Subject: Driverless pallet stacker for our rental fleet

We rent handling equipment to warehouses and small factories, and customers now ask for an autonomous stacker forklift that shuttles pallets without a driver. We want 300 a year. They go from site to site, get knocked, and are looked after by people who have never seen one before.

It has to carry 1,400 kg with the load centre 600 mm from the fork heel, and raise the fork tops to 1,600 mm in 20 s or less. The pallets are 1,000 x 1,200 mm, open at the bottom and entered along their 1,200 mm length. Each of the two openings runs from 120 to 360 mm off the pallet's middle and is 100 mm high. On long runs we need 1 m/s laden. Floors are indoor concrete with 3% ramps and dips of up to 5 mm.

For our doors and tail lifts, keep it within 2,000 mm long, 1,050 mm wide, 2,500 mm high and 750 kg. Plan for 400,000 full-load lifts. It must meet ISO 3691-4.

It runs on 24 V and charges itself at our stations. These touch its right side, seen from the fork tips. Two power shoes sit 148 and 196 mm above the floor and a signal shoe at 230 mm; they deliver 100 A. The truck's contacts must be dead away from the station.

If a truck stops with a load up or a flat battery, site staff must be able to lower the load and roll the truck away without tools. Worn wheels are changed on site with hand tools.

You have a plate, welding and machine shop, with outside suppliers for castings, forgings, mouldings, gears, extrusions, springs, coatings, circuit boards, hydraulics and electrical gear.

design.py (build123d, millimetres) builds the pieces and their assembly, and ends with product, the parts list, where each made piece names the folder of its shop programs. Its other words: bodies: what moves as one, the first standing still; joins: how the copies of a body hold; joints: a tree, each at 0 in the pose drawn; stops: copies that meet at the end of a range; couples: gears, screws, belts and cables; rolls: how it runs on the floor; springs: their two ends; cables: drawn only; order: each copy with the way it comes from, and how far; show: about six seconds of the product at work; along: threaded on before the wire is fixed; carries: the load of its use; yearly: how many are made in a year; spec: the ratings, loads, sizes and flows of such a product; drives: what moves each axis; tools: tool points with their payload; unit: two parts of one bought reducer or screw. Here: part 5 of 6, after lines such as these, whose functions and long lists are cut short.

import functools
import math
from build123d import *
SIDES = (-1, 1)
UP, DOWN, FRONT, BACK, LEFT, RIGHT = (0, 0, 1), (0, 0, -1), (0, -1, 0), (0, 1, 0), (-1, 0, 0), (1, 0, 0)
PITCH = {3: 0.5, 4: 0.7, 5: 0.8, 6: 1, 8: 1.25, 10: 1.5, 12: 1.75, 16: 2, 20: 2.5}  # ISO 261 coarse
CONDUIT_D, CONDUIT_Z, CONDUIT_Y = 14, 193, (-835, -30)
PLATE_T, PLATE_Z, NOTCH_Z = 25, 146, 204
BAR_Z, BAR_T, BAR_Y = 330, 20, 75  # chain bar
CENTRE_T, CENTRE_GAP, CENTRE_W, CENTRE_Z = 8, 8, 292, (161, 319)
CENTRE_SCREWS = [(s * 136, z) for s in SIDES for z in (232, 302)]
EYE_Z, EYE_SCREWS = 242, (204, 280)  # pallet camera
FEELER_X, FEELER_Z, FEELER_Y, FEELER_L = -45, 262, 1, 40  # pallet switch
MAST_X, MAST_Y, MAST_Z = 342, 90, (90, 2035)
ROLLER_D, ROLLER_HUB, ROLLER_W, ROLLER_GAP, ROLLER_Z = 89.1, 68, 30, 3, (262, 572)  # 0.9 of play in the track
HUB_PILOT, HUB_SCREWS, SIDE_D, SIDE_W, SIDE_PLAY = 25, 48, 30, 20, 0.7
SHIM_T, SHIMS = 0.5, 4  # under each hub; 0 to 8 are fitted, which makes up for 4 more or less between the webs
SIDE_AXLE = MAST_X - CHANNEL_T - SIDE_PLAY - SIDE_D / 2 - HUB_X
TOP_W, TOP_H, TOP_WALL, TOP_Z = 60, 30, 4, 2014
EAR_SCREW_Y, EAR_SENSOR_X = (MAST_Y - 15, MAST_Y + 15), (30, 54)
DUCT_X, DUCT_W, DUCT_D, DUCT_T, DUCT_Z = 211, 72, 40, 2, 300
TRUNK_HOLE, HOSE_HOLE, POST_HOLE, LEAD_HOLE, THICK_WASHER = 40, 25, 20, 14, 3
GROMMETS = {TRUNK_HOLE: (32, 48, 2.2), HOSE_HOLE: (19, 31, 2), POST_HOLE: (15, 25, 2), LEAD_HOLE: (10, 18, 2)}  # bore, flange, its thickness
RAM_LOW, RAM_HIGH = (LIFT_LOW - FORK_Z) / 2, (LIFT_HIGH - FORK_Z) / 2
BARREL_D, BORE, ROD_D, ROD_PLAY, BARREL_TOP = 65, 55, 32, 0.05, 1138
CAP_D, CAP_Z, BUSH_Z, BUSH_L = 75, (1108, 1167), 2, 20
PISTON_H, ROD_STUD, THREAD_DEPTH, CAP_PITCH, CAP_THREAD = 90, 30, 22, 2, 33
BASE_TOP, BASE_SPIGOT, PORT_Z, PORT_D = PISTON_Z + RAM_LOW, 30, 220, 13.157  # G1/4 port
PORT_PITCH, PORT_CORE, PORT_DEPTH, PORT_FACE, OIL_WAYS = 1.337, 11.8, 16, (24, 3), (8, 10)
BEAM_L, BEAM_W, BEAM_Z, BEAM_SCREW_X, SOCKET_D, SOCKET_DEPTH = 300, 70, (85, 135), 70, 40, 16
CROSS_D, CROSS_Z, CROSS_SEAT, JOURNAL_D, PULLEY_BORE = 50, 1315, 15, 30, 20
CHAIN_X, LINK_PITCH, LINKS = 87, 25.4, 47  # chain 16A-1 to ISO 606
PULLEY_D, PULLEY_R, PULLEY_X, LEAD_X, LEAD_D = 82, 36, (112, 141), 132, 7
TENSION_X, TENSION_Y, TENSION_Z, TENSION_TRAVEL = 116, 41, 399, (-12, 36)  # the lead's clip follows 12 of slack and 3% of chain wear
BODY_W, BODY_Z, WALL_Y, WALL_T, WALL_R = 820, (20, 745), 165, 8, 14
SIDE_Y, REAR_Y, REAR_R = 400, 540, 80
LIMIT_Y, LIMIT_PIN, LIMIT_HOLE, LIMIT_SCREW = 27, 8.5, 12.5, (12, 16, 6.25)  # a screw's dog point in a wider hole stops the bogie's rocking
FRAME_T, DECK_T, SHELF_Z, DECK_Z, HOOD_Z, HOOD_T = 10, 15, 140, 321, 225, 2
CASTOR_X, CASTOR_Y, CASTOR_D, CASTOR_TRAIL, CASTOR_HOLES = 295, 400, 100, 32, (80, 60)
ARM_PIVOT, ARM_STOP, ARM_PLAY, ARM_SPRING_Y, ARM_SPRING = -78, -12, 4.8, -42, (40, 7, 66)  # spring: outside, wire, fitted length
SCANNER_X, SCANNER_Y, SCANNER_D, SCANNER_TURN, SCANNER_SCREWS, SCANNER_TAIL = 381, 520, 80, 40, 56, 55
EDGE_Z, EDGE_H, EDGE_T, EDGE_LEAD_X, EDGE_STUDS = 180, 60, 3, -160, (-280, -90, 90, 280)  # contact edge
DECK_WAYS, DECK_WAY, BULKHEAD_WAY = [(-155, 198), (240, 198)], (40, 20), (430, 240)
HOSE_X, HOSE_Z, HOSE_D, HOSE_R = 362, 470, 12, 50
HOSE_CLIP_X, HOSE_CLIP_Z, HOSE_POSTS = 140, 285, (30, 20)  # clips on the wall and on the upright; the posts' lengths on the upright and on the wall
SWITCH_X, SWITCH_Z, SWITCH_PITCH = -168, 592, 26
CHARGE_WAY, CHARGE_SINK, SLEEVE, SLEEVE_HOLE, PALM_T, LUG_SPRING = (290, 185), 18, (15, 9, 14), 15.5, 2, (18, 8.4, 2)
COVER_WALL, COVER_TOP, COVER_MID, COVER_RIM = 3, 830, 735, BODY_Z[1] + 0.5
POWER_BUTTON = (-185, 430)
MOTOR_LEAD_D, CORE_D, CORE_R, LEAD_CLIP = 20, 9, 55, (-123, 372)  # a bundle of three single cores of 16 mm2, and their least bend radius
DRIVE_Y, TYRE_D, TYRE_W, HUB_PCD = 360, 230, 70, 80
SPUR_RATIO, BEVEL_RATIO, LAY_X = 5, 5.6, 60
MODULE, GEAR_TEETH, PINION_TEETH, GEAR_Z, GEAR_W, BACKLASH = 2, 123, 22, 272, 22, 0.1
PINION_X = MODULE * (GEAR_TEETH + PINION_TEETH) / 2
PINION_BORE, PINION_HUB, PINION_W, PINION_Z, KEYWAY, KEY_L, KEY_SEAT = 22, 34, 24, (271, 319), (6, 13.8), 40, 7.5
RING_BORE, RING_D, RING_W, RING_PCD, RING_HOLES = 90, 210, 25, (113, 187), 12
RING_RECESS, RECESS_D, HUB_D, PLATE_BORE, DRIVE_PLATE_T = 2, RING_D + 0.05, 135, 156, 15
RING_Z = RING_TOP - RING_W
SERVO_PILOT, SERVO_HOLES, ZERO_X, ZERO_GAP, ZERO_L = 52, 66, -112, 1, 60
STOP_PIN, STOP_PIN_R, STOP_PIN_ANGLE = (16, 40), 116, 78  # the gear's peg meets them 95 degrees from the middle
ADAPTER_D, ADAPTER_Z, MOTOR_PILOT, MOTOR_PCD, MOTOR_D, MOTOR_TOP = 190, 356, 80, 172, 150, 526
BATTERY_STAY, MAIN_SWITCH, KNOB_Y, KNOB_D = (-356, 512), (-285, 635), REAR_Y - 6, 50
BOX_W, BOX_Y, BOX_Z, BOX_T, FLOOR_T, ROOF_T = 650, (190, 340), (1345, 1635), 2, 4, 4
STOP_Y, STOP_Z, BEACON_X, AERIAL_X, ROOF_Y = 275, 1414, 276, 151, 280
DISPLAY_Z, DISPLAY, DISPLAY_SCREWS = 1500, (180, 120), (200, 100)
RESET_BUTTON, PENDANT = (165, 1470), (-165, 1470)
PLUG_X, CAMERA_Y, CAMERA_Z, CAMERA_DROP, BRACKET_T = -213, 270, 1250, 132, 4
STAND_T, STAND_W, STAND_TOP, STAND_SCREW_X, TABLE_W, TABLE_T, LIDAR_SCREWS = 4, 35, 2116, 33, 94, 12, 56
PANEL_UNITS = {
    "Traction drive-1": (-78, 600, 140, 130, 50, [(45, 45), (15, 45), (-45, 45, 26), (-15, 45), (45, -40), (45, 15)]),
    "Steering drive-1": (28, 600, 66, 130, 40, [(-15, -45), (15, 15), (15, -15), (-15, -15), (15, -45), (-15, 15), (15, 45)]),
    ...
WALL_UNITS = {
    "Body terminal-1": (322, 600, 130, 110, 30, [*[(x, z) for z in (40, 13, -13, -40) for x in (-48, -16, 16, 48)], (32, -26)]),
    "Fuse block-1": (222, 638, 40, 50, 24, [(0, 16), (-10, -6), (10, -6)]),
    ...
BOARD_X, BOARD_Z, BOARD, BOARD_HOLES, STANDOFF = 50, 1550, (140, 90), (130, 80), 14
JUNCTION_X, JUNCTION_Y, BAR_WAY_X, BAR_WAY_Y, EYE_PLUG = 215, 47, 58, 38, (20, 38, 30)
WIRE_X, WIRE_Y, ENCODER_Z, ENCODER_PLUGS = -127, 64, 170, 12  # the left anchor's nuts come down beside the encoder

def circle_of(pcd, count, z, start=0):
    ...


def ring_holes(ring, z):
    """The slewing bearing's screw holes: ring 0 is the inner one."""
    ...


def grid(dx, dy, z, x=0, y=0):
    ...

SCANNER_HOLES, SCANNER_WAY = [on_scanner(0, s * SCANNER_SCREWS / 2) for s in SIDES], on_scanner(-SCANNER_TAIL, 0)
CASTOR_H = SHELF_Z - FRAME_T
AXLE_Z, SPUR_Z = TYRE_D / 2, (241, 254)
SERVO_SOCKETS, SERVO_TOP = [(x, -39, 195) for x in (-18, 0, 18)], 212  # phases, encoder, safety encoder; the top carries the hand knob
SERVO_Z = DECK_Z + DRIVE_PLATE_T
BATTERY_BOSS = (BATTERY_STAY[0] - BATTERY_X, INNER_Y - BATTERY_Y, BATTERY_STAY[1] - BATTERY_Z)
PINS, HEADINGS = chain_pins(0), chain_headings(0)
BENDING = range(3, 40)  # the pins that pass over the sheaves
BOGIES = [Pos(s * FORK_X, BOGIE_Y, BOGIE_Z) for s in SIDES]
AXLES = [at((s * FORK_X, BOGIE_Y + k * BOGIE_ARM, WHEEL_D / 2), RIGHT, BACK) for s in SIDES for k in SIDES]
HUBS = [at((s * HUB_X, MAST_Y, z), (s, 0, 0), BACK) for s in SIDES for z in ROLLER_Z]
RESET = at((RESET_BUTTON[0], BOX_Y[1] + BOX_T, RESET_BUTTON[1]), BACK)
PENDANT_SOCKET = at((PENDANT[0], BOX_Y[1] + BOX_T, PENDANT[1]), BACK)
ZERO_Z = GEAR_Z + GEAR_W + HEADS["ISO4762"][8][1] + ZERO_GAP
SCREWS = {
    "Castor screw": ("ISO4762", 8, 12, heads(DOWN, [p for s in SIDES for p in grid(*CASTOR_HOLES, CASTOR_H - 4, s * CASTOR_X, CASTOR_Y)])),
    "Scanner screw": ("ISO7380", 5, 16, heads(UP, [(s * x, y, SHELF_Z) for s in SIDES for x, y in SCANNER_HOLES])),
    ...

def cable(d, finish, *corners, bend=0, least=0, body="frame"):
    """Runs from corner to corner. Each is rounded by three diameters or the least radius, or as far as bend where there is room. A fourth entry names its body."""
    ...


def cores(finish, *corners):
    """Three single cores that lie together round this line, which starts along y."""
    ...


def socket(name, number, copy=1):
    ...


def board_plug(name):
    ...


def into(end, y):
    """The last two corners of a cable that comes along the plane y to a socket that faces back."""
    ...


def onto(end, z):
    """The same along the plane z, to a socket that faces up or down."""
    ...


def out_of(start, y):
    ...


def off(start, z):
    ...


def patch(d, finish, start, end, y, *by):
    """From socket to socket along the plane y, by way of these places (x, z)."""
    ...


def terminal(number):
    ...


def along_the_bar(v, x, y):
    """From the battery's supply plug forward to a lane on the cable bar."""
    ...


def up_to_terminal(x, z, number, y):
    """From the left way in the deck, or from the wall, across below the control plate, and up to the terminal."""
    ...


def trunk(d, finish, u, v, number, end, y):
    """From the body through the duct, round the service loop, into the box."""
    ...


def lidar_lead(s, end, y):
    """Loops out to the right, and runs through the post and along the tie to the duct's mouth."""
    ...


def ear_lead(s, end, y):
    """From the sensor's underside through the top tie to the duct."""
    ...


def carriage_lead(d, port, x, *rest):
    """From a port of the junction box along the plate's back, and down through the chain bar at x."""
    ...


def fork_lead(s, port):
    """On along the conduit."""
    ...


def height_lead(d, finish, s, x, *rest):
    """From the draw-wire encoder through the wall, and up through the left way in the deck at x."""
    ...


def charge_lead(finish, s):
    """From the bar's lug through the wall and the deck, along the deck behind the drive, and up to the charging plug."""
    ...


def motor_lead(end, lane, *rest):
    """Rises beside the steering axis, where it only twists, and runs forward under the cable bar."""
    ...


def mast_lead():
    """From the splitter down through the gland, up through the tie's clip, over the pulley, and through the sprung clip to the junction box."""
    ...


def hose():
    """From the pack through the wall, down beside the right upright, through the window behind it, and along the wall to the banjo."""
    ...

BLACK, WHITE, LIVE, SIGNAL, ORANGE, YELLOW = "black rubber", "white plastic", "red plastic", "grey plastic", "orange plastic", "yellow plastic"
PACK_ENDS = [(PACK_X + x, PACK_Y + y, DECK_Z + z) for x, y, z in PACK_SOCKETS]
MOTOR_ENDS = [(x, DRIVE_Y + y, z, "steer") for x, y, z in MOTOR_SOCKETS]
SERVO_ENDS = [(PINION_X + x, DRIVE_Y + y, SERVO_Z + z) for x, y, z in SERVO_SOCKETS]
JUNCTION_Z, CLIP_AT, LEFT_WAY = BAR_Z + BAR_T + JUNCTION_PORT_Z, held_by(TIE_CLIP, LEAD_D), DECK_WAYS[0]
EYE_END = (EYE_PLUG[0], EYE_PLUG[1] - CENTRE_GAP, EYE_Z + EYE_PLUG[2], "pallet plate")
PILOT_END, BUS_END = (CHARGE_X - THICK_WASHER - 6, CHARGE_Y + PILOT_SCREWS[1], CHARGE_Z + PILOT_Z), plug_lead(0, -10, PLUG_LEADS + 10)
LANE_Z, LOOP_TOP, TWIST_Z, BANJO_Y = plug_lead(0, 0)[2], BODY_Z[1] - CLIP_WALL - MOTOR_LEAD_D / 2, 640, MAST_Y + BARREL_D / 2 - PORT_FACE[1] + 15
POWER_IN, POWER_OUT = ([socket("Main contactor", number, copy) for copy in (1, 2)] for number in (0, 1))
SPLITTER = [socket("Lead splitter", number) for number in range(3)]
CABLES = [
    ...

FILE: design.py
    patch(10, LIVE, socket("Main fuse", 1), POWER_IN[0], 274),
    patch(10, LIVE, POWER_OUT[0], POWER_IN[1], 274),
    patch(10, LIVE, POWER_OUT[1], socket("Traction drive", 0), 286),
    cable(10, LIVE, *out_of(POWER_OUT[1], 298), (200, 330, 660), (215, 365, 738), *onto(PACK_ENDS[0], 738)),
    cable(10, BLACK, *along_the_bar(20, -168, 283), (-108, 283, LANE_Z), (-63, 312, LANE_Z), *into(socket("Traction drive", 1), 312)),
    cable(10, BLACK, *out_of(socket("Traction drive", 1), 290), (-63, 290, 708), (130, 290, 708), (160, 350, 768), *onto(PACK_ENDS[1], 768)),
    charge_lead(LIVE, 1),
    charge_lead(BLACK, -1),
    patch(3, LIVE, POWER_OUT[0], socket("Precharge resistor", 0), 256),
    patch(3, LIVE, POWER_OUT[1], socket("Precharge resistor", 1), 256),
    # Drives: the traction motor's cores hang from their clip in a free loop, and come down on the steering axis, where they only twist
    *cores(ORANGE, *out_of(socket("Traction drive", 2), 286), (LEAD_CLIP[0], 322, LOOP_TOP), (LEAD_CLIP[0], 486, LOOP_TOP), (0, 486, LOOP_TOP + 36), (0, DRIVE_Y, LOOP_TOP + 36), (0, DRIVE_Y, TWIST_Z, "steer"), *onto(MOTOR_ENDS[0], 598)),
    cable(6, SIGNAL, *motor_lead(MOTOR_ENDS[1], 726, (MOTOR_ENDS[1][0], 268, 726), (-93, 268, 726), *into(socket("Traction drive", 3), 268))),
    cable(5, YELLOW, *motor_lead(MOTOR_ENDS[2], 726, (MOTOR_ENDS[2][0], 244, 726), (338, 244, 726), *into(terminal(2), 244))),
    patch(8, BLACK, socket("Traction drive", 4), socket("Steering drive", 3), 268),
    patch(6, LIVE, POWER_OUT[1], socket("Fuse block", 0), 262, (100, 552), (196, 552), (196, 630)),
    patch(5, LIVE, socket("Fuse block", 1), socket("Steering drive", 5), 256, (190, 672), (13, 672)),
    patch(4, LIVE, socket("Fuse block", 2), socket("Vehicle controller", 0), 226, (248, 600), (248, 440)),
    cable(7, ORANGE, *out_of(socket("Steering drive", 4), 262), *onto(SERVO_ENDS[0], 560)),
    cable(5, SIGNAL, *out_of(socket("Steering drive", 2), 298), (100, 325, 575), *onto(SERVO_ENDS[1], 575)),
    cable(5, YELLOW, *off(SERVO_ENDS[2], 600), (235, 305, 600), (250, 272, 672), (370, 272, 672), *into(terminal(3), 272)),
    cable(4, BLACK, *out_of(socket("Steering drive", 0), 254), (13, 254, 500), (ZERO_X, 262, 420), *onto((ZERO_X, DRIVE_Y, ZERO_Z + ZERO_L), 400)),
    # Control supply, and the vehicle controller
    cable(7, BLACK, *along_the_bar(0, -182, 272), (60, 272, LANE_Z), (100, 285, LANE_Z + 10), (200, 298, LANE_Z + 10), (200, 298, 735), (212, 285, 690), (240, 262, 560), *into(socket("Control relay", 0), 262)),
    cable(4, BLACK, *off((*POWER_BUTTON, COVER_TOP - 47), 768), (-150, 300, 768), (120, 300, 768), (212, 310, 760), (212, 310, 700), (246, 284, 520), *into(socket("Control relay", 2), 262)),
    patch(7, BLACK, socket("Control relay", 1), terminal(6), 268),
    patch(5, SIGNAL, socket("Vehicle controller", 2), terminal(7), 230, (386, 440), (386, 590)),
    patch(5, SIGNAL, socket("Steering drive", 1), socket("Vehicle controller", 3), 249, (62, 590), (62, 450), (190, 430), (250, 400)),
    cable(5, BLACK, PACK_ENDS[2], (PACK_ENDS[2][0], 226, PACK_ENDS[2][2]), *into(socket("Vehicle controller", 1), 229)),
    cable(4, BLACK, PACK_ENDS[3], (PACK_ENDS[3][0], 230, PACK_ENDS[3][2]), (342, 230, 400), *into(socket("Vehicle controller", 5), 230)),
    height_lead(5, BLACK, 1, -144, (-144, LEFT_WAY[1], 385), (180, LEFT_WAY[1], 385), (240, 236, 392), (290, 236, 345), *into(socket("Vehicle controller", 4), 236)),
    cable(4, SIGNAL, BUS_END, (-189, *BUS_END[1:]), (-189, 266, BUS_END[2]), (150, 266, BUS_END[2]), (196, 234, 750), (196, 234, 440), (270, 240, 420), *into(socket("Vehicle controller", 6), 240)),
    cable(3, SIGNAL, PILOT_END, (426, *PILOT_END[1:]), (426, CHARGE_WAY[0] - 11, CHARGE_WAY[1]), (350, CHARGE_WAY[0] - 11, CHARGE_WAY[1]), (250, 203, 280), (250, 203, 335), (275, 246, 335), (342, 246, 335), *into(socket("Vehicle controller", 7), 246)),
    # The safety circuit, wired through the body terminal
    patch(5, YELLOW, socket("Steering drive", 6), terminal(0), 249, (43, 690), (274, 690)),
    patch(5, YELLOW, socket("Traction drive", 5), terminal(1), 262, (-10, 640), (-10, 698), (306, 698)),
    patch(4, BLACK, socket("Main contactor", 2, 1), terminal(4), 256),
    patch(4, BLACK, socket("Main contactor", 2, 2), terminal(5), 284),
    cable(4, BLACK, (SWITCH_X, WALL_Y, SWITCH_Z), (SWITCH_X, LEFT_WAY[1], SWITCH_Z), *up_to_terminal(SWITCH_X, 460, 8, 226)),
    height_lead(4, YELLOW, -1, -152, (-152, LEFT_WAY[1], 408), (-92, 265, 408), (terminal(16)[0], 265, 408), *into(terminal(16), 265)),
    cable(4, BLACK, (EDGE_LEAD_X, REAR_Y, EDGE_Z), (EDGE_LEAD_X, LEFT_WAY[1], EDGE_Z), *up_to_terminal(EDGE_LEAD_X, 445, 9, 246)),
    cable(5, BLACK, *off((-SCANNER_WAY[0], SCANNER_WAY[1], CASTOR_H), 170), (-230, *BULKHEAD_WAY), (-152, *BULKHEAD_WAY), (-167, LEFT_WAY[1], 240), *up_to_terminal(-167, 425, 10, 254)),
    cable(5, BLACK, *off((*SCANNER_WAY, CASTOR_H), 160), (253, 330, 160), (253, LEFT_WAY[1], 160), (253, LEFT_WAY[1], 446), (270, 222, 446), (354, 222, 446), (346, 228, 520), (354, 228, 560), *into(terminal(11), 230)),
    # Up the mast
    trunk(6, "#9c1f3c plastic", 5, -5, 12, socket("Converter", 0), 300),
    trunk(6, "#3a55b4 plastic", 5, 5, 13, socket("Radio switch", 3), 292),
    trunk(6, "#7a62b8 plastic", -5, 5, 14, board_plug("contactor"), 262),
    trunk(7, "#d8d4e4 plastic", -5, -5, 15, socket("Safety controller", 0), 284),
    lidar_lead(-1, socket("Computer", 4), 284),
    lidar_lead(1, socket("Safety controller", 4), 276),
    ear_lead(-1, socket("Safety controller", 3), 270),
    ear_lead(1, socket("Safety controller", 9), 268),
    # In the box
    patch(5, LIVE, socket("Converter", 1), socket("Computer", 0), 276),
    patch(4, LIVE, socket("Converter", 3), socket("Radio switch", 4), 260),
    patch(5, LIVE, socket("Converter", 2), board_plug("supply"), 272),
    patch(6, SIGNAL, board_plug("controller"), socket("Safety controller", 1), 277),
    patch(5, "blue plastic", socket("Computer", 3), socket("Radio switch", 0), 280),
    patch(5, "blue plastic", socket("Safety controller", 5), socket("Radio switch", 6), 274),
    patch(4, BLACK, socket("Safety controller", 8), socket("Sounder", 0), 272, (130, 1421), (190, 1421)),
    cable(3, BLACK, tuple((RESET * Pos(0, 0, -47)).position), (RESET_BUTTON[0], 282, RESET_BUTTON[1]), *into(socket("Safety controller", 2), 282)),
    cable(5, YELLOW, *out_of(tuple((PENDANT_SOCKET * Pos(0, 0, -15)).position), 310), *into(socket("Safety controller", 6), 300)),
    cable(5, BLACK, *out_of(socket("Computer", 5), 290), (0, 290, DISPLAY_Z + 30), (0, BOX_Y[1] + BOX_T - 24, DISPLAY_Z + 30)),
    *[cable(5, YELLOW, (s * (BOX_W / 2 - 47), STOP_Y, STOP_Z), (s * 255, STOP_Y, STOP_Z), (s * 220, 306, 1500), *into(board_plug(name), 306)) for s, name in zip(SIDES, ("left stop", "right stop"))],
    *[cable(4, BLACK, *off((s * BEACON_X, ROOF_Y, BOX_Z[1] - 12), 1600), *into(board_plug(name), 268)) for s, name in zip(SIDES, ("left beacon", "right beacon"))],
    *[cable(3, BLACK, *off((s * AERIAL_X, ROOF_Y, BOX_Z[1] - 12), 1606), (-60 + 8 * s, 262, 1606), *into(socket("Radio switch", number), 258)) for s, number in zip(SIDES, (1, 2))],
    cable(2, SIGNAL, (12 - AERIAL_X, ROOF_Y, BOX_Z[1] + 12), (0, ROOF_Y, BOX_Z[1] + 2), (AERIAL_X - 12, ROOF_Y, BOX_Z[1] + 12), bend=900),  # bonds the aerials' feet
    cable(5, BLACK, (PLUG_X, ROOF_Y, BOX_Z[0] + 10), (PLUG_X, ROOF_Y, 1450), *into(socket("Computer", 1), 290)),
    cable(8, BLACK, (PLUG_X, ROOF_Y, BOX_Z[0] - 120), (PLUG_X + 14, ROOF_Y, 893), (-CHAIN_X, 288, 893), (-CHAIN_X, 288, 1318), *onto((-12, 288, CAMERA_Z + 35), 1318), bend=55),
    # To the carriage: one high-flex hybrid lead (a screened Ethernet quad and 6 cores round an aramid cord), clipped to the tie and led over the
    # crosshead's pulley as the chains are. The sprung clip on the carriage keeps it taut, and from there it lies in a slack loop to its plug.
    mast_lead(),
    patch(5, YELLOW, SPLITTER[1], socket("Safety controller", 7), 292),
    patch(5, "blue plastic", SPLITTER[2], socket("Computer", 2), 314),
    fork_lead(1, 0),
    carriage_lead(5, 1, BAR_WAY_X - 2, (BAR_WAY_X - 2, BAR_WAY_Y, BAR_Z - 12), (BAR_WAY_X - 2, *EYE_END[1:]), EYE_END),
    carriage_lead(3, 2, 1.7 - BAR_WAY_X, (1.7 - BAR_WAY_X, BAR_WAY_Y, 305), (FEELER_X, 54, 290), *into((FEELER_X, FEELER_Y + FEELER_L, FEELER_Z), 54)),
    fork_lead(-1, 3),
    # The draw wire, and the pressure hose (compact 1SC DN6 with an abrasion-proof cover, 225 bar), which two clips hold clear of mast and wall
    cable(1, "stainless steel", (WIRE_X, WIRE_Y, BEAM_Z[1] + 58), (WIRE_X, WIRE_Y, BAR_Z - 5, "carriage")),
    hose(),
]


# ---- The product ----

BLUE, GREY, FORK_GREY, RED = "#1e9bd7 paint", "#54585d paint", "#6b6f75 paint", "#c2203a paint"
S355, SHEET = "structural steel S355", "steel DC01"
MOTOR = "traction motor 24 V 1.57 kW, 5 N m at 3000 rpm, with 8 N m spring-applied brake with monitored hand release, encoder and safety encoder"
GEARBOX = "upright helical-bevel wheel gearbox 28:1, oil-filled, 1120 kg"
SERVO_NAME = "steering servo 24 V 400 W with 40:1 planetary gearbox, encoder, absolute safety encoder and hand knob on the motor's shaft"
SLEWING = "sealed crossed roller slewing bearing 90 x 210 x 25, static 76.8 kN, 12 plain holes in each ring"
CASTOR = "sprung swivel castor with swinging arm, top plate 100 x 85, 100 x 38 polyurethane, 300 kg"
MAST_ROLLER = "sealed combined mast bearing 89.1 x 30 with side roller, pilot 25 and two M10, static 100 kN radial and 30 kN axial"
NEEDLE = "sealed needle roller bearing NA4906-2RS, 30 x 47 x 18"
BATTERY_NAME = "lithium iron phosphate battery 24 V 180 Ah in a steel case with skids, handle and lifting eyes, with protection board, thermistors, shunt, CAN port, CAN-switched charge relay, lockable 250 A main switch, a fused 10 A control outlet and two 160 A sockets"
CHAIN = "roller chain 16A-1, 47 pitches, 55.6 kN"
P_CLIP = "P-clip {} mm, band 12 wide, rubber-lined steel, M5"
LEAD_CLIP_NAME = f"rubber-lined steel cable clamp {MOTOR_LEAD_D} mm with a long foot, M5"
GLAND = "cable gland M12 x 1.5 with long thread and locknut, cable 3.5 to 7 mm, nylon"
LIDAR, BEACON = "navigation lidar 360 degrees, 24 V 10 W, Ethernet", "LED beacon 24 V 3 W, amber"
STOP, START = "slim emergency stop, one-piece, 22 mm hole, 30 mm mushroom, two NC contacts, 24 V 2 A", "latching push button 22 mm, 24 V 2 A"
RESET_NAME = "momentary push button 22 mm, 24 V 2 A"
EDGE_NAME = "safety bumper 60 x 90, foam with a polyurethane skin on an aluminium carrier with four M6 studs, switches at 5 mm, gives 70, two channels, 24 V"
PENDANT_NAME = "M12 panel socket, 8 pins, M16 x 1.5 with locknut and cap, 24 V 2 A"


def made(material, finish, *names):
    return {name: {"folder": name.lower().replace(" ", "_"), "material": material, "finish": finish} for name in names}


def bought(name, material, finish, grams, threads=()):
    return {"bought": name, "material": material, "finish": finish, "grams": grams, **({"threads": list(threads)} if threads else {})}


def rubber(name, grams):
    return {**bought(name, "rubber", "black rubber", grams), "flexible": True}


def threads(male, d, points, way, length, pitch=None):
    return [{"male": male, "d": d, "pitch": pitch or PITCH[d], "from": list(p), "to": [a + length * b for a, b in zip(p, way)]} for p in points]


def camera_threads(pitch):
    return threads(False, 4, [(0, s * pitch / 2, 0) for s in SIDES], UP, 8)


ORIGIN = [(0, 0, 0)]
PIECES = {
    **made(S355, BLUE, "Front wall", "Skirt", "Skirt post", "Toe rail", "Deck", "Bulkhead", "Shelf", "Leg rib", "Top rail", "Bolt bar", "Cover post", "Leg frame", "Leg plate", "Sill", "Mast shoe", "Sill haunch"),
    **made(S355, GREY, "Upright", "Mast foot", "Mount plate", "Middle tie", "Chain lug", "Saddle", "Top tie", "Box post", "Lidar seat", "Cylinder base", "Barrel", "Ear", "Box floor", "Box roof", "Tie pad"),
    **made(S355, FORK_GREY, "Carriage plate", "Fork", "Fork tip", "Fork rib", "Cheek", "Chain bar", "Stay", "Heel gusset", "Heel bridge", "Heel strap", "Guard", "Centre plate", "Conduit"),
    **made(S355, RED, "Foot beam", "Lidar flange", "Lidar post", "Lidar table", "Camera bracket"),
    **made(S355, "blackened steel", "Bogie link", "Drive plate", "Nut bar"),
    **made(S355, "zinc steel", "Roller spacer", "Roller collar", "Charge spacer", "Centre spacer", "Clamp bolt", "Cable bar", "Tension rod"),
    **made("stainless steel 304", "stainless steel", "Centre spring", "Lead spring"),
    **made(SHEET, GREY, "Duct tray", "Duct lid", "Box shell", "Box door"),
    **made(SHEET, BLUE, "Hood", "Service door"),
    **made(SHEET, "zinc steel", "Lead keeper", "Roller shim"),
    **made(SHEET, "#9a9da3 paint", "Hatch"),
    **made("steel C45", "blackened steel", "Bogie pivot", "Roller axle", "Sheave"),
    **made("steel C45", "steel", "Piston"),
    **made("steel C45", GREY, "Cylinder cap"),
    **made("steel C45", "chrome", "Piston rod"),
    **made("alloy steel 42CrMo4", "blackened steel", "Steering gear", "Chain anchor"),
    **made("alloy steel 42CrMo4", GREY, "Crosshead"),
    **made("case-hardening steel 16MnCr5", "blackened steel", "Pinion"),
    **made("aluminium 6061-T6", "aluminium", "Motor adapter", "Sheave guard"),
    **made("aluminium 5052-H32", "aluminium", "Control plate", "Box tray"),
    **made("acetal (POM)", "#20283a plastic", "Cable pulley"),
    **made("acetal (POM)", "#55d6a0 plastic", "Charge block"),
    **made("copper", "copper", "Charge bar", "Pilot bar", "Contact sleeve"),
    **made("ABS", "#2b2e36 plastic", "Top cover"),
    **made("FR4", "green", "Stop board"),
    **{name: {"bought": f"{standard} M{d}x{length}"} for name, (standard, d, length, _) in SCREWS.items()},
    **{name: {"bought": "{} M{}x{}".format(*SCREWS[name][:3]), "finish": "zinc steel"} for name in ("Wall screw", "Stay screw", "Mast bolt", "Tie clip screw", "Centre screw", "Face screw", "Lid screw")},
    "Mast washer": {"bought": "ISO7089 M12", "finish": "zinc steel"},
    "Pulley washer": {"bought": "ISO7089 M20"},
    "End stop washer": {"bought": "ISO7089 M10"},
    "Display nut": {"bought": "ISO4032 M4"},
    "Edge nut": {"bought": "ISO4032 M6"},
    "Clinch nut": {"bought": "CLINCH M5"},
    "Thumb screw": bought("knurled thumb screw M5 x 10, with collar, head 20 x 11.5", "steel", "zinc steel", 16, threads(True, 5, ORIGIN, DOWN, 10)),
    **{
        f"{name} clip post": bought(f"male-female hexagon standoff M5 x {length} + 8, 8 across flats, steel", "steel", "zinc steel", grams, threads(False, 5, ORIGIN, DOWN, 10) + threads(True, 5, [(0, 0, -length)], DOWN, 8))
        for name, length, grams in zip(("Mast", "Wall"), HOSE_POSTS, (13, 8.5))
    },

    "Cable tie": bought("nylon bundle strap, 3.6 wide, 180 N", "PA6", "white plastic", 0.5),
    "Aerial nut": {"bought": "ISO4035 M8"},
    "Fine nut": {"bought": "ISO4035 M8x1"},
    "Rivet nut": bought("blind rivet nut M4, flat head, sheet 0.5-3, steel", "zinc steel", "zinc steel", 1.38, threads(False, 4, [(0, 0, -5.5)], DOWN, 4.5)),
    "Pallet switch nut": {"bought": "ISO4035 M12x1"},
    "Lug nut": {"bought": "ISO4032 M8"},
    "Lug spring": bought("conical spring washer DIN 6796 M8, 8.4 x 18 x 2", "spring steel", "blackened steel", 3.1),  # drawn flat; 2.6 high when free
    "Charge lug": bought("bare ring terminal 25 mm2, M8", "copper", "tin", 6.6),
    "Steer stop": {"bought": "ISO2338 {}x{}".format(*STOP_PIN)},
    "Clamp nut": {"bought": "ISO4032 M8"},
    "Anchor nut": {"bought": "ISO4032 M16"},
    "Anchor lock nut": {"bought": "ISO4035 M16"},
    "Beacon nut": {"bought": "ISO4035 M10"},
    "Standoff": {"bought": f"STANDOFF M3x{STANDOFF}"},
    "Roller inner ring": {"bought": "BEARING 6204"},  # ordered as 6204-2RS: sealed on both sides, and greased for life
    "Roller outer ring": {"bought": "BEARING 6204"},
    "Pivot pin": bought("slotted spring pin ISO 8752 5 x 45, heavy duty", "spring steel", "blackened steel", 4.5),
    "Limit pin": bought("set screw with dog point ISO 4028 M12 x 16, 45H", "steel", "blackened steel", 9, threads(True, LIMIT_SCREW[0], ORIGIN, UP, LIMIT_SCREW[1] - LIMIT_SCREW[2])),
    "Tension pin": bought("slotted spring pin ISO 8752 3 x 16, heavy duty", "spring steel", "blackened steel", 0.55),
    "Axle pin": bought("slotted spring pin ISO 8752 5 x 35, heavy duty", "spring steel", "blackened steel", 3.5),
    "Bogie bush": bought("flanged composite bush 20 x 23 x 11.5, flange 30", "steel strip with bronze and PTFE lining", "tin-plated steel", 12),
    "Needle inner ring": bought(NEEDLE, "bearing steel", "ground steel", 36),
    "Needle outer ring": bought(NEEDLE, "bearing steel", "ground steel", 80),
    "Sheave washer": bought("support washer DIN 988 SS 30 x 42 x 2.5", "spring steel", "steel", 13),
    "Rod bush": bought("wrapped composite bush 32 x 36 x 20", "steel strip with bronze and PTFE lining", "tin-plated steel", 32),
    "Sheave circlip": bought("shaft circlip DIN 471 30 x 1.5, groove 28.6 x 1.6", "spring steel", "blackened steel", 3.3),
    "Motor key": bought("round-ended key 6 x 6 x 25 to DIN 6885", "steel C45", "steel", 7),
    "Pinion key": bought("round-ended key 6 x 6 x 40 to DIN 6885", "steel C45", "steel", 11),
    "Pinion washer": bought("large washer 8.4 x 30 x 3", "steel", "zinc steel", 15),
    "Thick washer": bought("thick washer DIN 7349 6.4 x 17 x 3", "steel", "zinc steel", 4.5),
    **{
        f"{name} grommet": rubber(f"{'' if hole == TRUNK_HOLE else 'push-in '}rubber grommet for a {hole} mm hole, {hole} x {GROMMETS[hole][0]}, {t} mm panel", grams)
        for name, hole, t, grams in (
            ("Wall", TRUNK_HOLE, WALL_T, 10),
            ("Duct", TRUNK_HOLE, DUCT_T, 6.93),
            ("Hose", HOSE_HOLE, WALL_T, 4),
            ("Bulkhead", HOSE_HOLE, FRAME_T, 4),
            ("Post", POST_HOLE, 3, 2),
            ("Lead", LEAD_HOLE, WALL_T, 1),
            ("Tie", LEAD_HOLE, DUCT_T + TOP_WALL, 1),
            ("Bar", LEAD_HOLE, BAR_T, 2),
        )
    },
    "Edge trim": bought(f"rubber edge trim for a {DECK_T} mm plate, 106 long", "rubber EPDM", "black rubber", 5),
    "Load wheel": bought("load wheel 74 x 66, polyurethane on steel, bored for two 6204, 550 kg", "steel", "#77707e plastic", 880),
    "Castor plate": bought(CASTOR, "steel", "zinc steel", 450),
    "Castor fork": bought(CASTOR, "steel", "zinc steel", 800),
    "Castor arm": bought(CASTOR, "steel", "zinc steel", 330),
    "Castor spring": bought(CASTOR, "spring steel", "blackened steel", 220),
    "Castor wheel": bought(CASTOR, "polyurethane on iron", "#77707e plastic", 900),
    "Drive wheel": bought("drive wheel 230 x 70, polyurethane on an iron rim, 1120 kg", "cast iron", "#8c3a28 plastic", 6500),
    "Gearbox case": bought(GEARBOX, "cast iron", "black paint", 12500, threads(False, 8, ring_holes(0, GEAR_Z), DOWN, 16.5)),
    "Gearbox input": bought(GEARBOX, "steel", "steel", 350),
    "Gearbox lay shaft": bought(GEARBOX, "steel", "steel", 1100),
    "Gearbox output": bought(GEARBOX, "steel", "steel", 3000, threads(False, 10, circle_of(HUB_PCD, 5, 22), UP, 15.5)),
    "Slewing outer ring": bought(SLEWING, "bearing steel", "ground steel", 3000),
    "Slewing inner ring": bought(SLEWING, "bearing steel", "ground steel", 1900),
    "Motor stator": bought(MOTOR, "aluminium", "aluminium", 9000),
    "Motor rotor": bought(MOTOR, "steel", "steel", 5000),
    "Brake body": bought(MOTOR, "steel", "zinc steel", 1350),
    "Brake disc": bought(MOTOR, "steel", "black plastic", 150),
    "Motor encoder": bought(MOTOR, "aluminium", "black paint", 150),
    "Servo case": bought(SERVO_NAME, "aluminium", "black paint", 2900),
    "Servo output": bought(SERVO_NAME, "steel", "steel", 450, threads(False, 8, [(0, 0, PINION_Z[0] + 0.5 - SERVO_Z)], UP, 19)),
    "Steer knob": bought(SERVO_NAME, "PA6", "red plastic", 36),
    "Zero switch": bought("inductive switch M8 x 1 x 60, range 2 mm, 24 V 10 mA", "brass", "nickel", 20, threads(True, 8, ORIGIN, UP, ZERO_L, 1)),
    "Pallet switch": bought("inductive safety switch M12 x 1 x 40, range 4 mm, 24 V 10 mA", "brass", "nickel", 28, threads(True, 12, ORIGIN, UP, FEELER_L, 1)),
    "Mast roller inner ring": bought(MAST_ROLLER, "bearing steel", "ground steel", 780, threads(False, 10, [(0, s * HUB_SCREWS / 2, 0) for s in SIDES], UP, 20)),
    "Mast roller": bought(MAST_ROLLER, "bearing steel", "ground steel", 600),
    "Side roller": bought(MAST_ROLLER, "bearing steel", "ground steel", 90),
    "Outer link": bought(CHAIN, "steel", "#8d8d90 steel", 58),
    "Inner link": bought(CHAIN, "steel", "blackened steel", 74),
    "Piston seal": bought("hydraulic piston seal 45 x 55 x 7, polyurethane u-cup, 400 bar", "TPU 93 Shore A", "blue", 5),
    "Guide band": bought("split piston guide ring 52 x 55 x 9.7, filled PTFE", "PTFE", "brown plastic", 10),
    "Wiper": bought("rod wiper seal 32 x 40 x 7, NBR in a steel case", "rubber NBR", "black rubber", 8),
    "Breather": bought("breather filter M5, sintered bronze", "brass", "brass", 3, threads(True, 5, ORIGIN, DOWN, 5)),
    "Port seal": bought("bonded seal G1/4, steel with NBR lip", "steel", "zinc steel", 3),
    "Burst valve": bought("banjo with hose-burst valve G1/4, 350 bar", "steel", "zinc steel", 110, threads(True, PORT_D, ORIGIN, DOWN, 12, PORT_PITCH)),
    "Power pack": bought("hydraulic power pack 24 V 2.2 kW, 7 l/min, 160 bar, relief 180 bar, with check valve, proportional lowering valve, hand lowering valve, pressure sensor, motor relay and 2.5 l tank", "steel", "#30343a paint", 17000),
    "Battery": bought(BATTERY_NAME, "steel", "#d5d7db paint", 48000, threads(False, 6, [BATTERY_BOSS], BACK, 14)),
    "Main switch": bought(BATTERY_NAME, "PA6 V0", "red plastic", 300),
    "Battery plug": bought("keyed battery plug 24 V 160 A with four auxiliary contacts and pull handle", "PA6 V0", "red plastic", 250),
    "Traction drive": bought("motor controller 24 V, 80 A rated, 200 A peak, CANopen, with safe torque off and brake output", "aluminium", "black paint", 1400),
    "Steering drive": bought("servo controller 24 V, 22 A rated, 60 A peak, CANopen, with safe torque off", "aluminium", "black paint", 500),
    "Main contactor": bought("contactor 200 A with mirror contact, coil 24 V 12 W with suppressor", "PBT-GF30 V0", "grey plastic", 480),
    "Main fuse": bought("fuse 200 A in a covered holder", "PBT-GF30 V0", "black plastic", 150),
    "Fuse block": bought("two blade fuses, 30 A and 5 A, in a covered holder", "PBT-GF30 V0", "black plastic", 60),
    "Body terminal": bought("terminal box with 17 plug sockets, wired through, 24 V 10 A", "PBT-GF30 V0", "grey plastic", 450),
    "Precharge resistor": bought("aluminium-housed resistor 22 ohm 50 W", "aluminium", "brass", 45),
    "Control relay": bought("power relay 24 V 40 A, coil 24 V 2 W", "PBT-GF30 V0", "black plastic", 60),
    "Vehicle controller": bought("vehicle controller 24 V 5 W, two CAN ports and Ethernet, with analogue and digital inputs and valve outputs 3 A", "aluminium", "black paint", 450),
    "Computer": bought("fanless navigation computer 24 V 40 W", "aluminium", "black paint", 1500),
    "Converter": bought("isolated dc converter 24 V to 24 V, 200 W", "aluminium", "aluminium", 450),
    "Radio switch": bought("Ethernet switch with Wi-Fi radio, 24 V 8 W", "aluminium", "#27408b paint", 350),
    "Safety controller": bought("safety controller 24 V 6 W, PL e, with test-pulsed inputs, three safe encoder inputs and safe outputs", "PC V0", "#d9b514 plastic", 500),
    "Sounder": bought("voice sounder 24 V 5 W", "ABS", "black plastic", 200),
    "Display": bought("touch display 7 inch, 24 V 7 W", "ABS", "black plastic", 700),
    "Corner scanner": bought("safety laser scanner 275 degrees, 24 V 4 W", "aluminium", "#d9b514 paint", 500, threads(False, 5, [(0, s * SCANNER_SCREWS / 2, 0) for s in SIDES], UP, 9)),
    "Contact edge": bought(EDGE_NAME, "polyurethane foam", "black rubber", 900),
    "Edge carrier": bought(EDGE_NAME, "aluminium", "aluminium", 520, threads(True, 6, [(x, 0, 0) for x in EDGE_STUDS], FRONT, 16)),
    "Height switch": bought("inductive reference switch, head 18 across on a stalk, range 8 mm, 24 V 10 mA", "zinc", "nickel", 150),
    "Draw wire encoder": bought("absolute safety draw-wire encoder 2 m, two channels, PL d, 24 V 2 W, CANopen and CANopen Safety", "aluminium", "black paint", 300),
    "Wire eye": bought("draw-wire end stud M6", "steel", "zinc steel", 5, threads(True, 6, ORIGIN, UP, 10)),
    "Junction box": bought("hybrid junction box, one screened Ethernet port with supply and three sensor ports, 24 V 2 A", "PBT-GF30", "black plastic", 130),
    "Lead splitter": bought("hybrid splitter box, one screened Ethernet port and one port for supply and signals, 24 V 2 A", "PBT-GF30", "black plastic", 100),
    "Tip sensor": bought("photoelectric sensor 24 V 30 mA", "zinc", "#3a3c40 paint", 60),
    "Pallet camera": bought("3D pallet camera 24 V 6 W", "aluminium", "#1c2030 paint", 220, camera_threads(EYE_SCREWS[1] - EYE_SCREWS[0])),
    "Safety camera": bought("stereo safety camera 24 V 6 W", "aluminium", "black paint", 260, camera_threads(40)),
    "Overhead sensor": bought("time-of-flight sensor 24 V 1 W", "aluminium", "#3a3c40 paint", 60, camera_threads(EAR_SENSOR_X[1] - EAR_SENSOR_X[0])),
    "Lidar base": bought(LIDAR, "aluminium", "#1f5fc4 paint", 650, threads(False, 5, grid(LIDAR_SCREWS, LIDAR_SCREWS, 0), UP, 10)),
    "Lidar window": bought(LIDAR, "PC", "#b01226 plastic", 150),
    "Lidar hat": bought(LIDAR, "PC", "black plastic", 30),
    "Beacon base": bought(BEACON, "ABS", "#dcd6dc plastic", 90, threads(True, 10, ORIGIN, DOWN, 12)),
    "Beacon lens": bought(BEACON, "PC", "#ff8a14 plastic", 40),
    "Aerial": bought("Wi-Fi aerial with M8 stud", "ABS", "black plastic", 35, threads(True, 8, ORIGIN, DOWN, 12)),
    "Camera plug": bought("M8 panel socket with keyed plug and boot, 24 V 3 A", "PA6", "black plastic", 45, threads(True, 8, ORIGIN, UP, 10, 1)),
    "Gland": bought(GLAND, "PA6", "black plastic", 4, threads(True, 12, ORIGIN, DOWN, 12, 1.5)),
    "Gland nut": bought(GLAND, "PA6", "black plastic", 1, threads(False, 12, ORIGIN, UP, 5, 1.5)),
    "Reflector": bought("self-adhesive reflector 48 x 48", "acrylic", "#c8304c plastic", 8),
    "Stop button": bought(STOP, "PA6", "#d9b514 plastic", 42, threads(True, 22, ORIGIN, DOWN, 13, 1.5)),
    "Stop button head": bought(STOP, "PA6", "red plastic", 10),
    "Stop button nut": bought(STOP, "PA6", "grey plastic", 4, threads(False, 22, ORIGIN, UP, 6, 1.5)),
    "Start button": bought(START, "PA6", "white plastic", 40, threads(True, 22, ORIGIN, DOWN, 13, 1.5)),
    "Start button nut": bought(START, "PA6", "grey plastic", 4, threads(False, 22, ORIGIN, UP, 6, 1.5)),
    "Reset button": bought(RESET_NAME, "PA6", "blue plastic", 40, threads(True, 22, ORIGIN, DOWN, 13, 1.5)),
    "Reset button nut": bought(RESET_NAME, "PA6", "grey plastic", 4, threads(False, 22, ORIGIN, UP, 6, 1.5)),
    "Pendant socket": bought(PENDANT_NAME, "brass", "nickel", 30, threads(True, 16, ORIGIN, DOWN, 10, 1.5)),
    "Pendant socket nut": bought(PENDANT_NAME, "brass", "nickel", 3, threads(False, 16, ORIGIN, UP, 3, 1.5)),
    "Lead clip": bought(LEAD_CLIP_NAME, "zinc steel", "zinc steel", 7.7),
    "Lead clip liner": rubber(LEAD_CLIP_NAME, 2.1),
    "Conduit clip": bought(P_CLIP.format(CONDUIT_D), "zinc steel", "zinc steel", 6.3),
    "Conduit clip liner": rubber(P_CLIP.format(CONDUIT_D), 1.5),
    "Hose clip": bought(P_CLIP.format(HOSE_D), "zinc steel", "zinc steel", 5.9),
    "Hose clip liner": rubber(P_CLIP.format(HOSE_D), 1.3),
    **{f"{name} clip": bought(P_CLIP.format(LEAD_D), "zinc steel", "zinc steel", 4.7) for name in ("Tie", "Tension")},
    **{f"{name} clip liner": rubber(P_CLIP.format(LEAD_D), 0.8) for name in ("Tie", "Tension")},
}
PIECES["Barrel"]["threads"] = threads(True, BARREL_D, [(0, 0, BARREL_TOP - BASE_TOP + BASE_SPIGOT)], DOWN, CAP_THREAD, CAP_PITCH)
PIECES["Cylinder cap"]["threads"] = threads(False, BARREL_D, [(0, 0, CAP_Z[0] - BARREL_TOP)], UP, 24, CAP_PITCH)
PIECES["Piston rod"]["threads"] = threads(True, 20, [(0, 0, -ROD_STUD)], UP, ROD_STUD - 6)
PIECES["Piston"]["threads"] = threads(False, 20, [(0, 0, PISTON_H)], DOWN, ROD_STUD + 4)
PIECES["Drive plate"]["threads"] = threads(False, 8, [(ZERO_X, 0, 0)], UP, DRIVE_PLATE_T, 1)
PIECES["Carriage plate"]["threads"] = threads(False, 12, [(FEELER_X, 0, FEELER_Z)], BACK, PLATE_T, 1)


def copies(name, *numbers):
    """The copies of those numbers; of a screw, all."""
    return [f"{name}-{n}" for n in numbers or range(1, len(SCREWS[name][3]) + 1)]


def one(*names):
    return [f"{name}-1" for name in names]


def both(*names):
    return [f"{name}-{n}" for name in names for n in (1, 2)]


def four(*names):
    return [f"{name}-{n}" for name in names for n in (1, 2, 3, 4)]


def twos(name, k):
    """The k-th two copies."""
    return copies(name, 2 * k - 1, 2 * k)


def links(*numbers):
    return [c for i in numbers for c in twos("Inner link" if i % 2 else "Outer link", i // 2 + 1)]


def put(names, way=UP, travel=40):
    return {"put": names, "from": list(way), "travel": travel}


def screwed(name):
    _, _, length, spots = SCREWS[name]
    return [put([c for c, (_, w) in zip(copies(name), spots) if w == way], way, length + 2) for way in dict.fromkeys(w for _, w in spots)]


def group(name, *steps):
    return {"group": name, "steps": list(steps)}


def joined(how, base, *names):
    return [[name, base, how] for name in names]


def hinge(name, on, point, axis, **more):
    return {"name": name, "type": "hinge", "on": on, "moves": name, "at": list(point), "axis": list(axis), **more}


BY_SIDE = list(zip((1, 2), SIDES))
ROLLERS, CLIP = [1, 2, 3, 4], ("Conduit clip", "Conduit clip liner")
SHIM_PACKS = [copies("Roller shim", *range(SHIMS * (n - 1) + 1, SHIMS * n + 1)) for n in ROLLERS]
DUCT_NUTS, BOX_NUTS = ([copies("Rivet nut", *range(first + k * count, first + (k + 1) * count)) for k in (0, 1)] for first, count in ((1, 6), (13, 3)))  # left, right
BODIES = {
    "frame": [],
    "steer": [*one("Slewing inner ring", "Steering gear", "Motor adapter", "Gearbox case", "Motor stator", "Brake body", "Motor encoder"), *copies("Stack screw"), *copies("Motor screw"), "Steer peg-1"],
    "steer pinion": one("Servo output", "Pinion key", "Pinion", "Pinion washer", "Pinion screw"),
    "traction": [*one("Gearbox output", "Drive wheel"), *copies("Wheel screw")],
    "lay shaft": one("Gearbox lay shaft"),
    "rotor": one("Motor rotor", "Motor key", "Gearbox input", "Brake disc"),
    "ram": [*one("Piston", "Piston seal", "Guide band", "Piston rod", "Crosshead", "Crosshead screw", "Pulley washer", "Lead keeper", "Sheave guard"), *both("Keeper screw", "Sheave guard screw", "Sheave washer", "Sheave circlip"), *four("Needle inner ring")],
    "cable pulley": one("Cable pulley"),
    "main switch": one("Main switch"),
    "steer knob": one("Steer knob"),
    "carriage": [
        *one("Carriage plate", "Chain bar", "Guard", "Pallet switch", "Pallet switch nut", "Junction box", "Wire eye", "Lead spring"),
        *both("Fork", "Fork tip", "Cheek", "Stay", "Heel gusset", "Heel bridge", "Heel strap", "Conduit", "Tip sensor", "Bar grommet", "Centre spring"),
        *four("Fork rib", "Mast roller inner ring"),
        *[c for pack in SHIM_PACKS for c in pack],
        *[c for name in CLIP for c in copies(name, *range(1, 7))],
        *[c for name in ("Hub screw", "Clip screw", "Tip screw", "Junction screw") for c in copies(name)],
    ],
    "pallet plate": [*one("Centre plate", "Pallet camera"), *four("Centre spacer", "Centre screw"), *both("Eye screw")],
    "lead tensioner": one("Tension rod", "Tension pin", "Tension clip", "Tension clip liner", "Tension screw"),
    **{f"mast roller {n}": copies("Mast roller", n) for n in ROLLERS},
    **{f"side roller {n}": copies("Side roller", n) for n in ROLLERS},
    **{f"sheave {n}": [*copies("Sheave", n), *twos("Needle outer ring", n)] for n in (1, 2)},
    **{f"bogie {n}": [c for name in ("Bogie link", "Bogie bush", "Roller axle", "Roller spacer") for c in twos(name, n)] + [c for name in ("Axle pin", "Roller collar", "Roller inner ring") for k in (2 * n - 1, 2 * n) for c in twos(name, k)] for n in (1, 2)},
    **{f"load roller {n}": [*copies("Load wheel", n), *twos("Roller outer ring", n)] for n in ROLLERS},
    **{f"castor swivel {n}": [f"Castor fork-{n}", f"Castor spring-{n}"] for n in (1, 2)},
    **{f"castor arm {n}": copies("Castor arm", n) for n in (1, 2)},
    **{f"castor wheel {n}": copies("Castor wheel", n) for n in (1, 2)},
    **{f"link {i}": links(i) for i in BENDING[:-1]},
    f"link {BENDING[-1]}": links(*range(BENDING[-1], LINKS)),
    **{f"anchor {n}": [f"{name}-{n + 2}" for name in ("Chain anchor", "Anchor nut", "Anchor lock nut")] for n in (1, 2)},
}

ROCK = [round(s * math.degrees((LIMIT_HOLE - LIMIT_PIN) / 2 / LIMIT_Y), 2) for s in SIDES]
ARM_SWING = round(math.degrees(ARM_PLAY / (ARM_STOP - ARM_PIVOT)), 2)
JOINTS = [
    hinge("steer", "frame", (0, DRIVE_Y, RING_Z + RING_W / 2), UP, range=[-90, 90]),
    hinge("steer pinion", "frame", (PINION_X, DRIVE_Y, SERVO_Z), UP),
    hinge("traction", "steer", (LAY_X, DRIVE_Y, AXLE_Z), RIGHT),
    hinge("lay shaft", "steer", (LAY_X, DRIVE_Y, SPUR_Z[0]), UP),
    hinge("rotor", "steer", (0, DRIVE_Y, ADAPTER_Z), UP),
    {"name": "ram", "type": "slide", "on": "frame", "moves": "ram", "at": [0, MAST_Y, BARREL_TOP], "axis": UP, "range": [RAM_LOW, RAM_HIGH]},
    {"name": "lift", "type": "slide", "on": "frame", "moves": "carriage", "at": [0, MAST_Y, sum(ROLLER_Z) / 2], "axis": UP, "range": [2 * RAM_LOW, 2 * RAM_HIGH]},
    hinge("cable pulley", "ram", (LEAD_X, MAST_Y, CROSS_Z), RIGHT),
    hinge("main switch", "frame", (MAIN_SWITCH[0], KNOB_Y, MAIN_SWITCH[1]), BACK, range=[0, 90], holds_by=one("Main switch", "Battery")),
    hinge("steer knob", "frame", (PINION_X, DRIVE_Y, SERVO_Z + SERVO_TOP), UP),
    *[hinge(f"sheave {n}", "ram", (s * CHAIN_X, MAST_Y, CROSS_Z), RIGHT) for n, s in BY_SIDE],
    *[hinge(f"mast roller {n}", "carriage", (hub * Pos(0, 0, ROLLER_GAP + ROLLER_W / 2)).position, RIGHT) for n, hub in zip(ROLLERS, HUBS)],
    *[hinge(f"side roller {n}", "carriage", (hub * Pos(0, 0, SIDE_AXLE)).position, BACK) for n, hub in zip(ROLLERS, HUBS)],
    {"name": "pallet plate", "type": "slide", "on": "carriage", "moves": "pallet plate", "at": [0, PLATE_T / 2, sum(z for _, z in CENTRE_SCREWS) / 4], "axis": BACK, "range": [0, CENTRE_GAP]},
    {"name": "lead tensioner", "type": "slide", "on": "carriage", "moves": "lead tensioner", "at": [TENSION_X, TENSION_Y, BAR_Z + BAR_T / 2], "axis": UP, "range": list(TENSION_TRAVEL), "holds_by": "load"},  # the lead's pull balances the spring
    *[hinge(f"bogie {n}", "frame", bogie.position, RIGHT, range=ROCK, holds_by="load") for n, bogie in zip((1, 2), BOGIES)],
    *[hinge(f"load roller {n}", f"bogie {(n + 1) // 2}", axle.position, RIGHT) for n, axle in zip(ROLLERS, AXLES)],
    # The castors' arms give 8 against their springs, so the drive wheel follows a dip of that depth
    *[hinge(f"castor swivel {n}", "frame", (s * CASTOR_X, CASTOR_Y, CASTOR_H - 15), UP) for n, s in BY_SIDE],
    *[hinge(f"castor arm {n}", f"castor swivel {n}", (s * CASTOR_X, CASTOR_Y + ARM_PIVOT, CASTOR_D / 2), RIGHT, range=[0, ARM_SWING]) for n, s in BY_SIDE],
    *[hinge(f"castor wheel {n}", f"castor arm {n}", (s * CASTOR_X, CASTOR_Y + CASTOR_TRAIL, CASTOR_D / 2), RIGHT) for n, s in BY_SIDE],
    *[hinge(f"link {i}", f"link {i - 1}" if i > BENDING[0] else "frame", (CHAIN_X, *PINS[i]), RIGHT, limp=True, range=[-40, 40]) for i in BENDING],
    *[hinge(f"anchor {n}", f"link {BENDING[-1]}", (s * CHAIN_X, *PINS[-1]), RIGHT, limp=True, range=[-40, 40]) for n, s in BY_SIDE],
]

JOINS = [
    # Chassis, mast, carriage, cylinder, box and lidar stand are MAG weldments: butt welds at the forks' heels and tips and at the barrel, fillets elsewhere
    # The uprights are welded on a jig that keeps them parallel within 0.5
    *joined("weld", "Front wall-1", *both("Leg frame", "Mast shoe", "Bulkhead", "Shelf", "Toe rail"), *one("Deck", "Top rail", "Bolt bar")),
    *joined("weld", "Top rail-1", *four("Cover post"), "Bolt bar-1"),
    *[j for n in (1, 2) for j in joined("weld", f"Leg frame-{n}", *twos("Leg plate", n), f"Mast shoe-{n}", f"Leg rib-{n}", f"Bulkhead-{n}", "Sill-1")],
    *[j for n in (1, 2) for j in joined("weld", f"Shelf-{n}", f"Leg rib-{n}", f"Bulkhead-{n}")],
    *[j for n in (1, 2) for j in joined("weld", f"Bulkhead-{n}", f"Skirt post-{n}", f"Toe rail-{n}")],
    *joined("weld", "Deck-1", *both("Bulkhead")),
    *joined("weld", "Sill-1", *both("Sill haunch")),
    *[j for n in (1, 2) for j in joined("weld", f"Upright-{n}", f"Mast foot-{n}", f"Box post-{n}", *one("Mount plate", "Middle tie", "Top tie"))],
    *joined("weld", "Middle tie-1", *both("Chain lug"), "Saddle-1"),
    *joined("weld", "Carriage plate-1", *both("Fork", "Cheek", "Stay", "Heel gusset", "Heel bridge", "Heel strap"), *four("Fork rib"), *one("Chain bar", "Guard")),
    *[j for n in (1, 2) for j in joined("weld", f"Fork-{n}", f"Fork tip-{n}", *twos("Fork rib", n))],
    *[j for n in (1, 2) for name in ("Fork tip", "Heel strap") for j in joined("weld", f"{name}-{n}", *twos("Fork rib", n))],
    *joined("weld", "Chain bar-1", *both("Cheek", "Stay")),
    *[j for n in (1, 2) for j in joined("weld", f"Heel bridge-{n}", f"Cheek-{n}", f"Stay-{n}")],
    ["Barrel-1", "Cylinder base-1", "weld"],
    *joined("weld", "Box shell-1", *one("Box floor", "Box roof")),
    *joined("weld", "Lidar post-1", *one("Lidar flange", "Lidar table")),
    *[j for n in (1, 2) for j in joined("press", f"Leg frame-{n}", *twos("Pivot pin", n))],
    *joined("press", "Drive plate-1", *both("Steer stop")),
    ["Tension pin-1", "Tension rod-1", "press"],
    *joined("press", "Hood-1", *four("Clinch nut")),
    *joined("snap", "Piston-1", *one("Guide band", "Piston seal")),
    *joined("snap", "Crosshead-1", *both("Sheave circlip")),
    *[[f"Bogie bush-{n}", f"Bogie link-{n}", "press"] for n in ROLLERS],
    *[[f"Axle pin-{n + 1}", f"Bogie link-{n // 4 * 2 + n % 2 + 1}", "press"] for n in range(8)],
    *[j for n in ROLLERS for j in joined("press", f"Load wheel-{n}", *twos("Roller outer ring", n))],
    *[j for n in (1, 2) for j in joined("press", f"Sheave-{n}", *twos("Needle outer ring", n))],
    *joined("press", "Cylinder cap-1", *one("Rod bush", "Wiper")),
    *joined("press", "Box tray-1", *four("Standoff")),
    *joined("glue", "Box shell-1", *four("Reflector")),
    *joined("crimp", "Duct tray-1", *DUCT_NUTS[0], *DUCT_NUTS[1]),
    *joined("crimp", "Box shell-1", *BOX_NUTS[0], *BOX_NUTS[1]),
    *joined("press", "Battery-1", *both("Battery plug")),
    *joined("snap", "Front wall-1", *both("Wall grommet"), *one("Lead grommet", "Hose grommet")),
    *joined("snap", "Duct tray-1", *copies("Duct grommet", 1, 2, 3)),
    *joined("snap", "Lidar post-1", *both("Post grommet")),
    *joined("snap", "Chain bar-1", *both("Bar grommet")),
    *joined("snap", "Deck-1", *both("Edge trim")),
    *[[f"{name} grommet-{n}", base, "snap"] for name, n, base in (("Wall", 3, "Box shell-1"), ("Tie", 1, "Top tie-1"), ("Bulkhead", 1, "Bulkhead-1"), ("Bulkhead", 2, "Shelf-1"), ("Bulkhead", 3, "Shelf-2"))],
    *[[f"Conduit clip liner-{n + 1}", f"Conduit-{n // 3 + 1}", "clamp"] for n in range(6)],
]


def bogie_steps(n):
    """A wheel gets its bearings and axle; two wheels go between the links; the bogie goes into the leg from above."""
    wheels = [
        group(
            f"wheel {k}",
            put([f"Load wheel-{k}"]),
            put([f"Roller outer ring-{2 * k - 1}", f"Roller inner ring-{2 * k - 1}"], LEFT, 20),
            put([f"Roller spacer-{k}"], RIGHT, 60),
            put([f"Roller outer ring-{2 * k}", f"Roller inner ring-{2 * k}"], RIGHT, 20),
            put([f"Roller axle-{k}"], RIGHT, 100),
            put([f"Roller collar-{2 * k - 1}"], LEFT, 20),
            put([f"Roller collar-{2 * k}"], RIGHT, 20),
        )
        for k in (2 * n - 1, 2 * n)
    ]
    sides = [group(f"link plate {k}", put([f"Bogie link-{k}"]), put([f"Bogie bush-{k}"], (-s, 0, 0), 15)) for k, s in zip((2 * n - 1, 2 * n), SIDES)]
    return [
        *wheels,
        *sides,
        group(
            f"bogie {n}",
            put([f"@link plate {2 * n - 1}"]),
            put([f"@wheel {2 * n - 1}"], RIGHT, 20),
            put([f"@wheel {2 * n}"], RIGHT, 20),
            put([f"@link plate {2 * n}"], RIGHT, 20),
            put(copies("Axle pin", *range(4 * n - 3, 4 * n + 1))),
        ),
        put([f"@bogie {n}"], UP, 85),
        put([f"Bogie pivot-{n}"], (SIDES[n - 1], 0, 0), 130),
        put(twos("Pivot pin", n), UP, 60),
        *[put([pin], (s, 0, 0), 30) for pin, s in zip(twos("Limit pin", n), SIDES)],
    ]


ORDER = [
    *[group(f"leg {n}", put([f"Leg frame-{n}"]), put([f"Leg plate-{2 * n - 1}"], DOWN), put([f"Leg plate-{2 * n}"])) for n in (1, 2)],
    put(one("Front wall")),
    put(["@leg 1"], DOWN, 80),
    put(["@leg 2"], DOWN, 80),
    put(one("Sill")),
    put(both("Sill haunch"), DOWN),
    put(both("Mast shoe"), UP, 60),
    put(both("Bulkhead"), BACK, 400),
    put(both("Leg rib"), BACK, 260),
    put(both("Shelf"), BACK, 400),
    put(one("Deck"), BACK, 400),
    put(both("Skirt post"), BACK),
    put(both("Toe rail"), BACK, 160),
    put(one("Bolt bar"), BACK),
    put(one("Top rail")),
    put(four("Cover post")),
    group(
        "mast",
        put(both("Upright")),
        put(both("Mast foot"), DOWN),
        put([*one("Mount plate", "Middle tie", "Top tie"), *both("Box post")], BACK),
        put([*both("Chain lug"), "Saddle-1"], FRONT),
    ),
    *bogie_steps(1),
    *bogie_steps(2),
    *[put([f"Castor {part}-{n}" for part in ("plate", "fork", "arm", "spring", "wheel")], DOWN, 130) for n in (1, 2)],
    *screwed("Castor screw"),
    *[put([f"Corner scanner-{n}"], (s, 0, 0), 120) for n, s in BY_SIDE],
    *screwed("Scanner screw"),
    put(copies("Bulkhead grommet", 2, 3), UP, 15),
    put(one("Wall grommet", "Lead grommet", "Hose grommet"), FRONT, 12),
    put(["Wall grommet-2", "Bulkhead grommet-1"], RIGHT, 15),
    put(both("Edge trim"), UP, 20),
    put(one("Hatch"), BACK, 20),
    *screwed("Hatch screw"),
    put(list(WALL_UNITS), BACK),
    *screwed("Terminal screw"),
    put(one("Height switch"), FRONT),
    *screwed("Switch screw"),
    group(
        "charger",
        put(one("Charge block")),
        put([*both("Charge bar"), "Pilot bar-1"], RIGHT),
        put(copies("Thick washer", 1, 2, 3, 4, 9, 10), LEFT, 10),
        *screwed("Bar screw"),
        *screwed("Pilot screw"),
        *screwed("Lug screw"),
        *[put(both(name), LEFT, 35) for name in ("Contact sleeve", "Charge lug", "Lug spring", "Lug nut")],
    ),
    put(four("Charge spacer"), RIGHT),
    put(["@charger"], RIGHT),
    *screwed("Charge screw"),
    group("motor", put(one("Motor stator", "Motor rotor", "Brake body", "Brake disc", "Motor encoder")), put(one("Motor key"), RIGHT, 10)),
    group(
        "servo",
        put(one("Servo case", "Servo output", "Steer knob")),
        put(one("Pinion key"), (math.cos(math.pi / PINION_TEETH), math.sin(math.pi / PINION_TEETH), 0), 10),
        put(one("Pinion"), DOWN, 55),
        put(one("Pinion washer"), DOWN),
        *screwed("Pinion screw"),
    ),
    group("gear", put(one("Steering gear")), *screwed("Steer peg")),
    group(
        "drive",
        put(one("Drive plate")),
        put(both("Steer stop"), UP, 45),
        put(one("Slewing outer ring", "Slewing inner ring"), DOWN),
        *screwed("Ring screw"),
        put(["@gear"], DOWN),
        put(one("Gearbox case", "Gearbox input", "Gearbox lay shaft", "Gearbox output"), DOWN, 80),
        put(one("Motor adapter")),
        *screwed("Stack screw"),
        put(["@servo"], UP, 80),
        *screwed("Servo screw"),
        put(["@motor"], UP, 70),
        *screwed("Motor screw"),
        put(one("Zero switch"), UP, 50),
        put(["Fine nut-1"], UP, 25),
        put(one("Drive wheel"), LEFT, 120),
        *screwed("Wheel screw"),
    ),
    put(["@drive"], UP, 820),
    *screwed("Drive screw"),
    group("controls", put(one("Control plate")), put(list(PANEL_UNITS), BACK), *screwed("Panel screw")),
    {"put": ["@controls"], "path": [[0, 30, 0], [0, 0, 330]]},
    *screwed("Wall screw"),
    group("cable bar", put(one("Cable bar")), put(one("Lead clip", "Lead clip liner"), DOWN), *screwed("Lead clip screw")),
    put(["@cable bar"]),
    *screwed("Cable bar screw"),
    put(["@mast"], FRONT, 300),
    put(four("Mast washer"), FRONT, 10),
    *screwed("Mast bolt"),
    *screwed("Foot screw"),
    group("duct", put(one("Duct tray")), put(DUCT_NUTS[0], LEFT, 12), put(DUCT_NUTS[1], RIGHT, 12)),
    put(["@duct"], FRONT, 25),
    *screwed("Duct screw"),
    put([*copies("Duct grommet", 1, 2, 3), "Tie grommet-1"], FRONT, 45),
    put(one("Duct lid"), FRONT, 30),
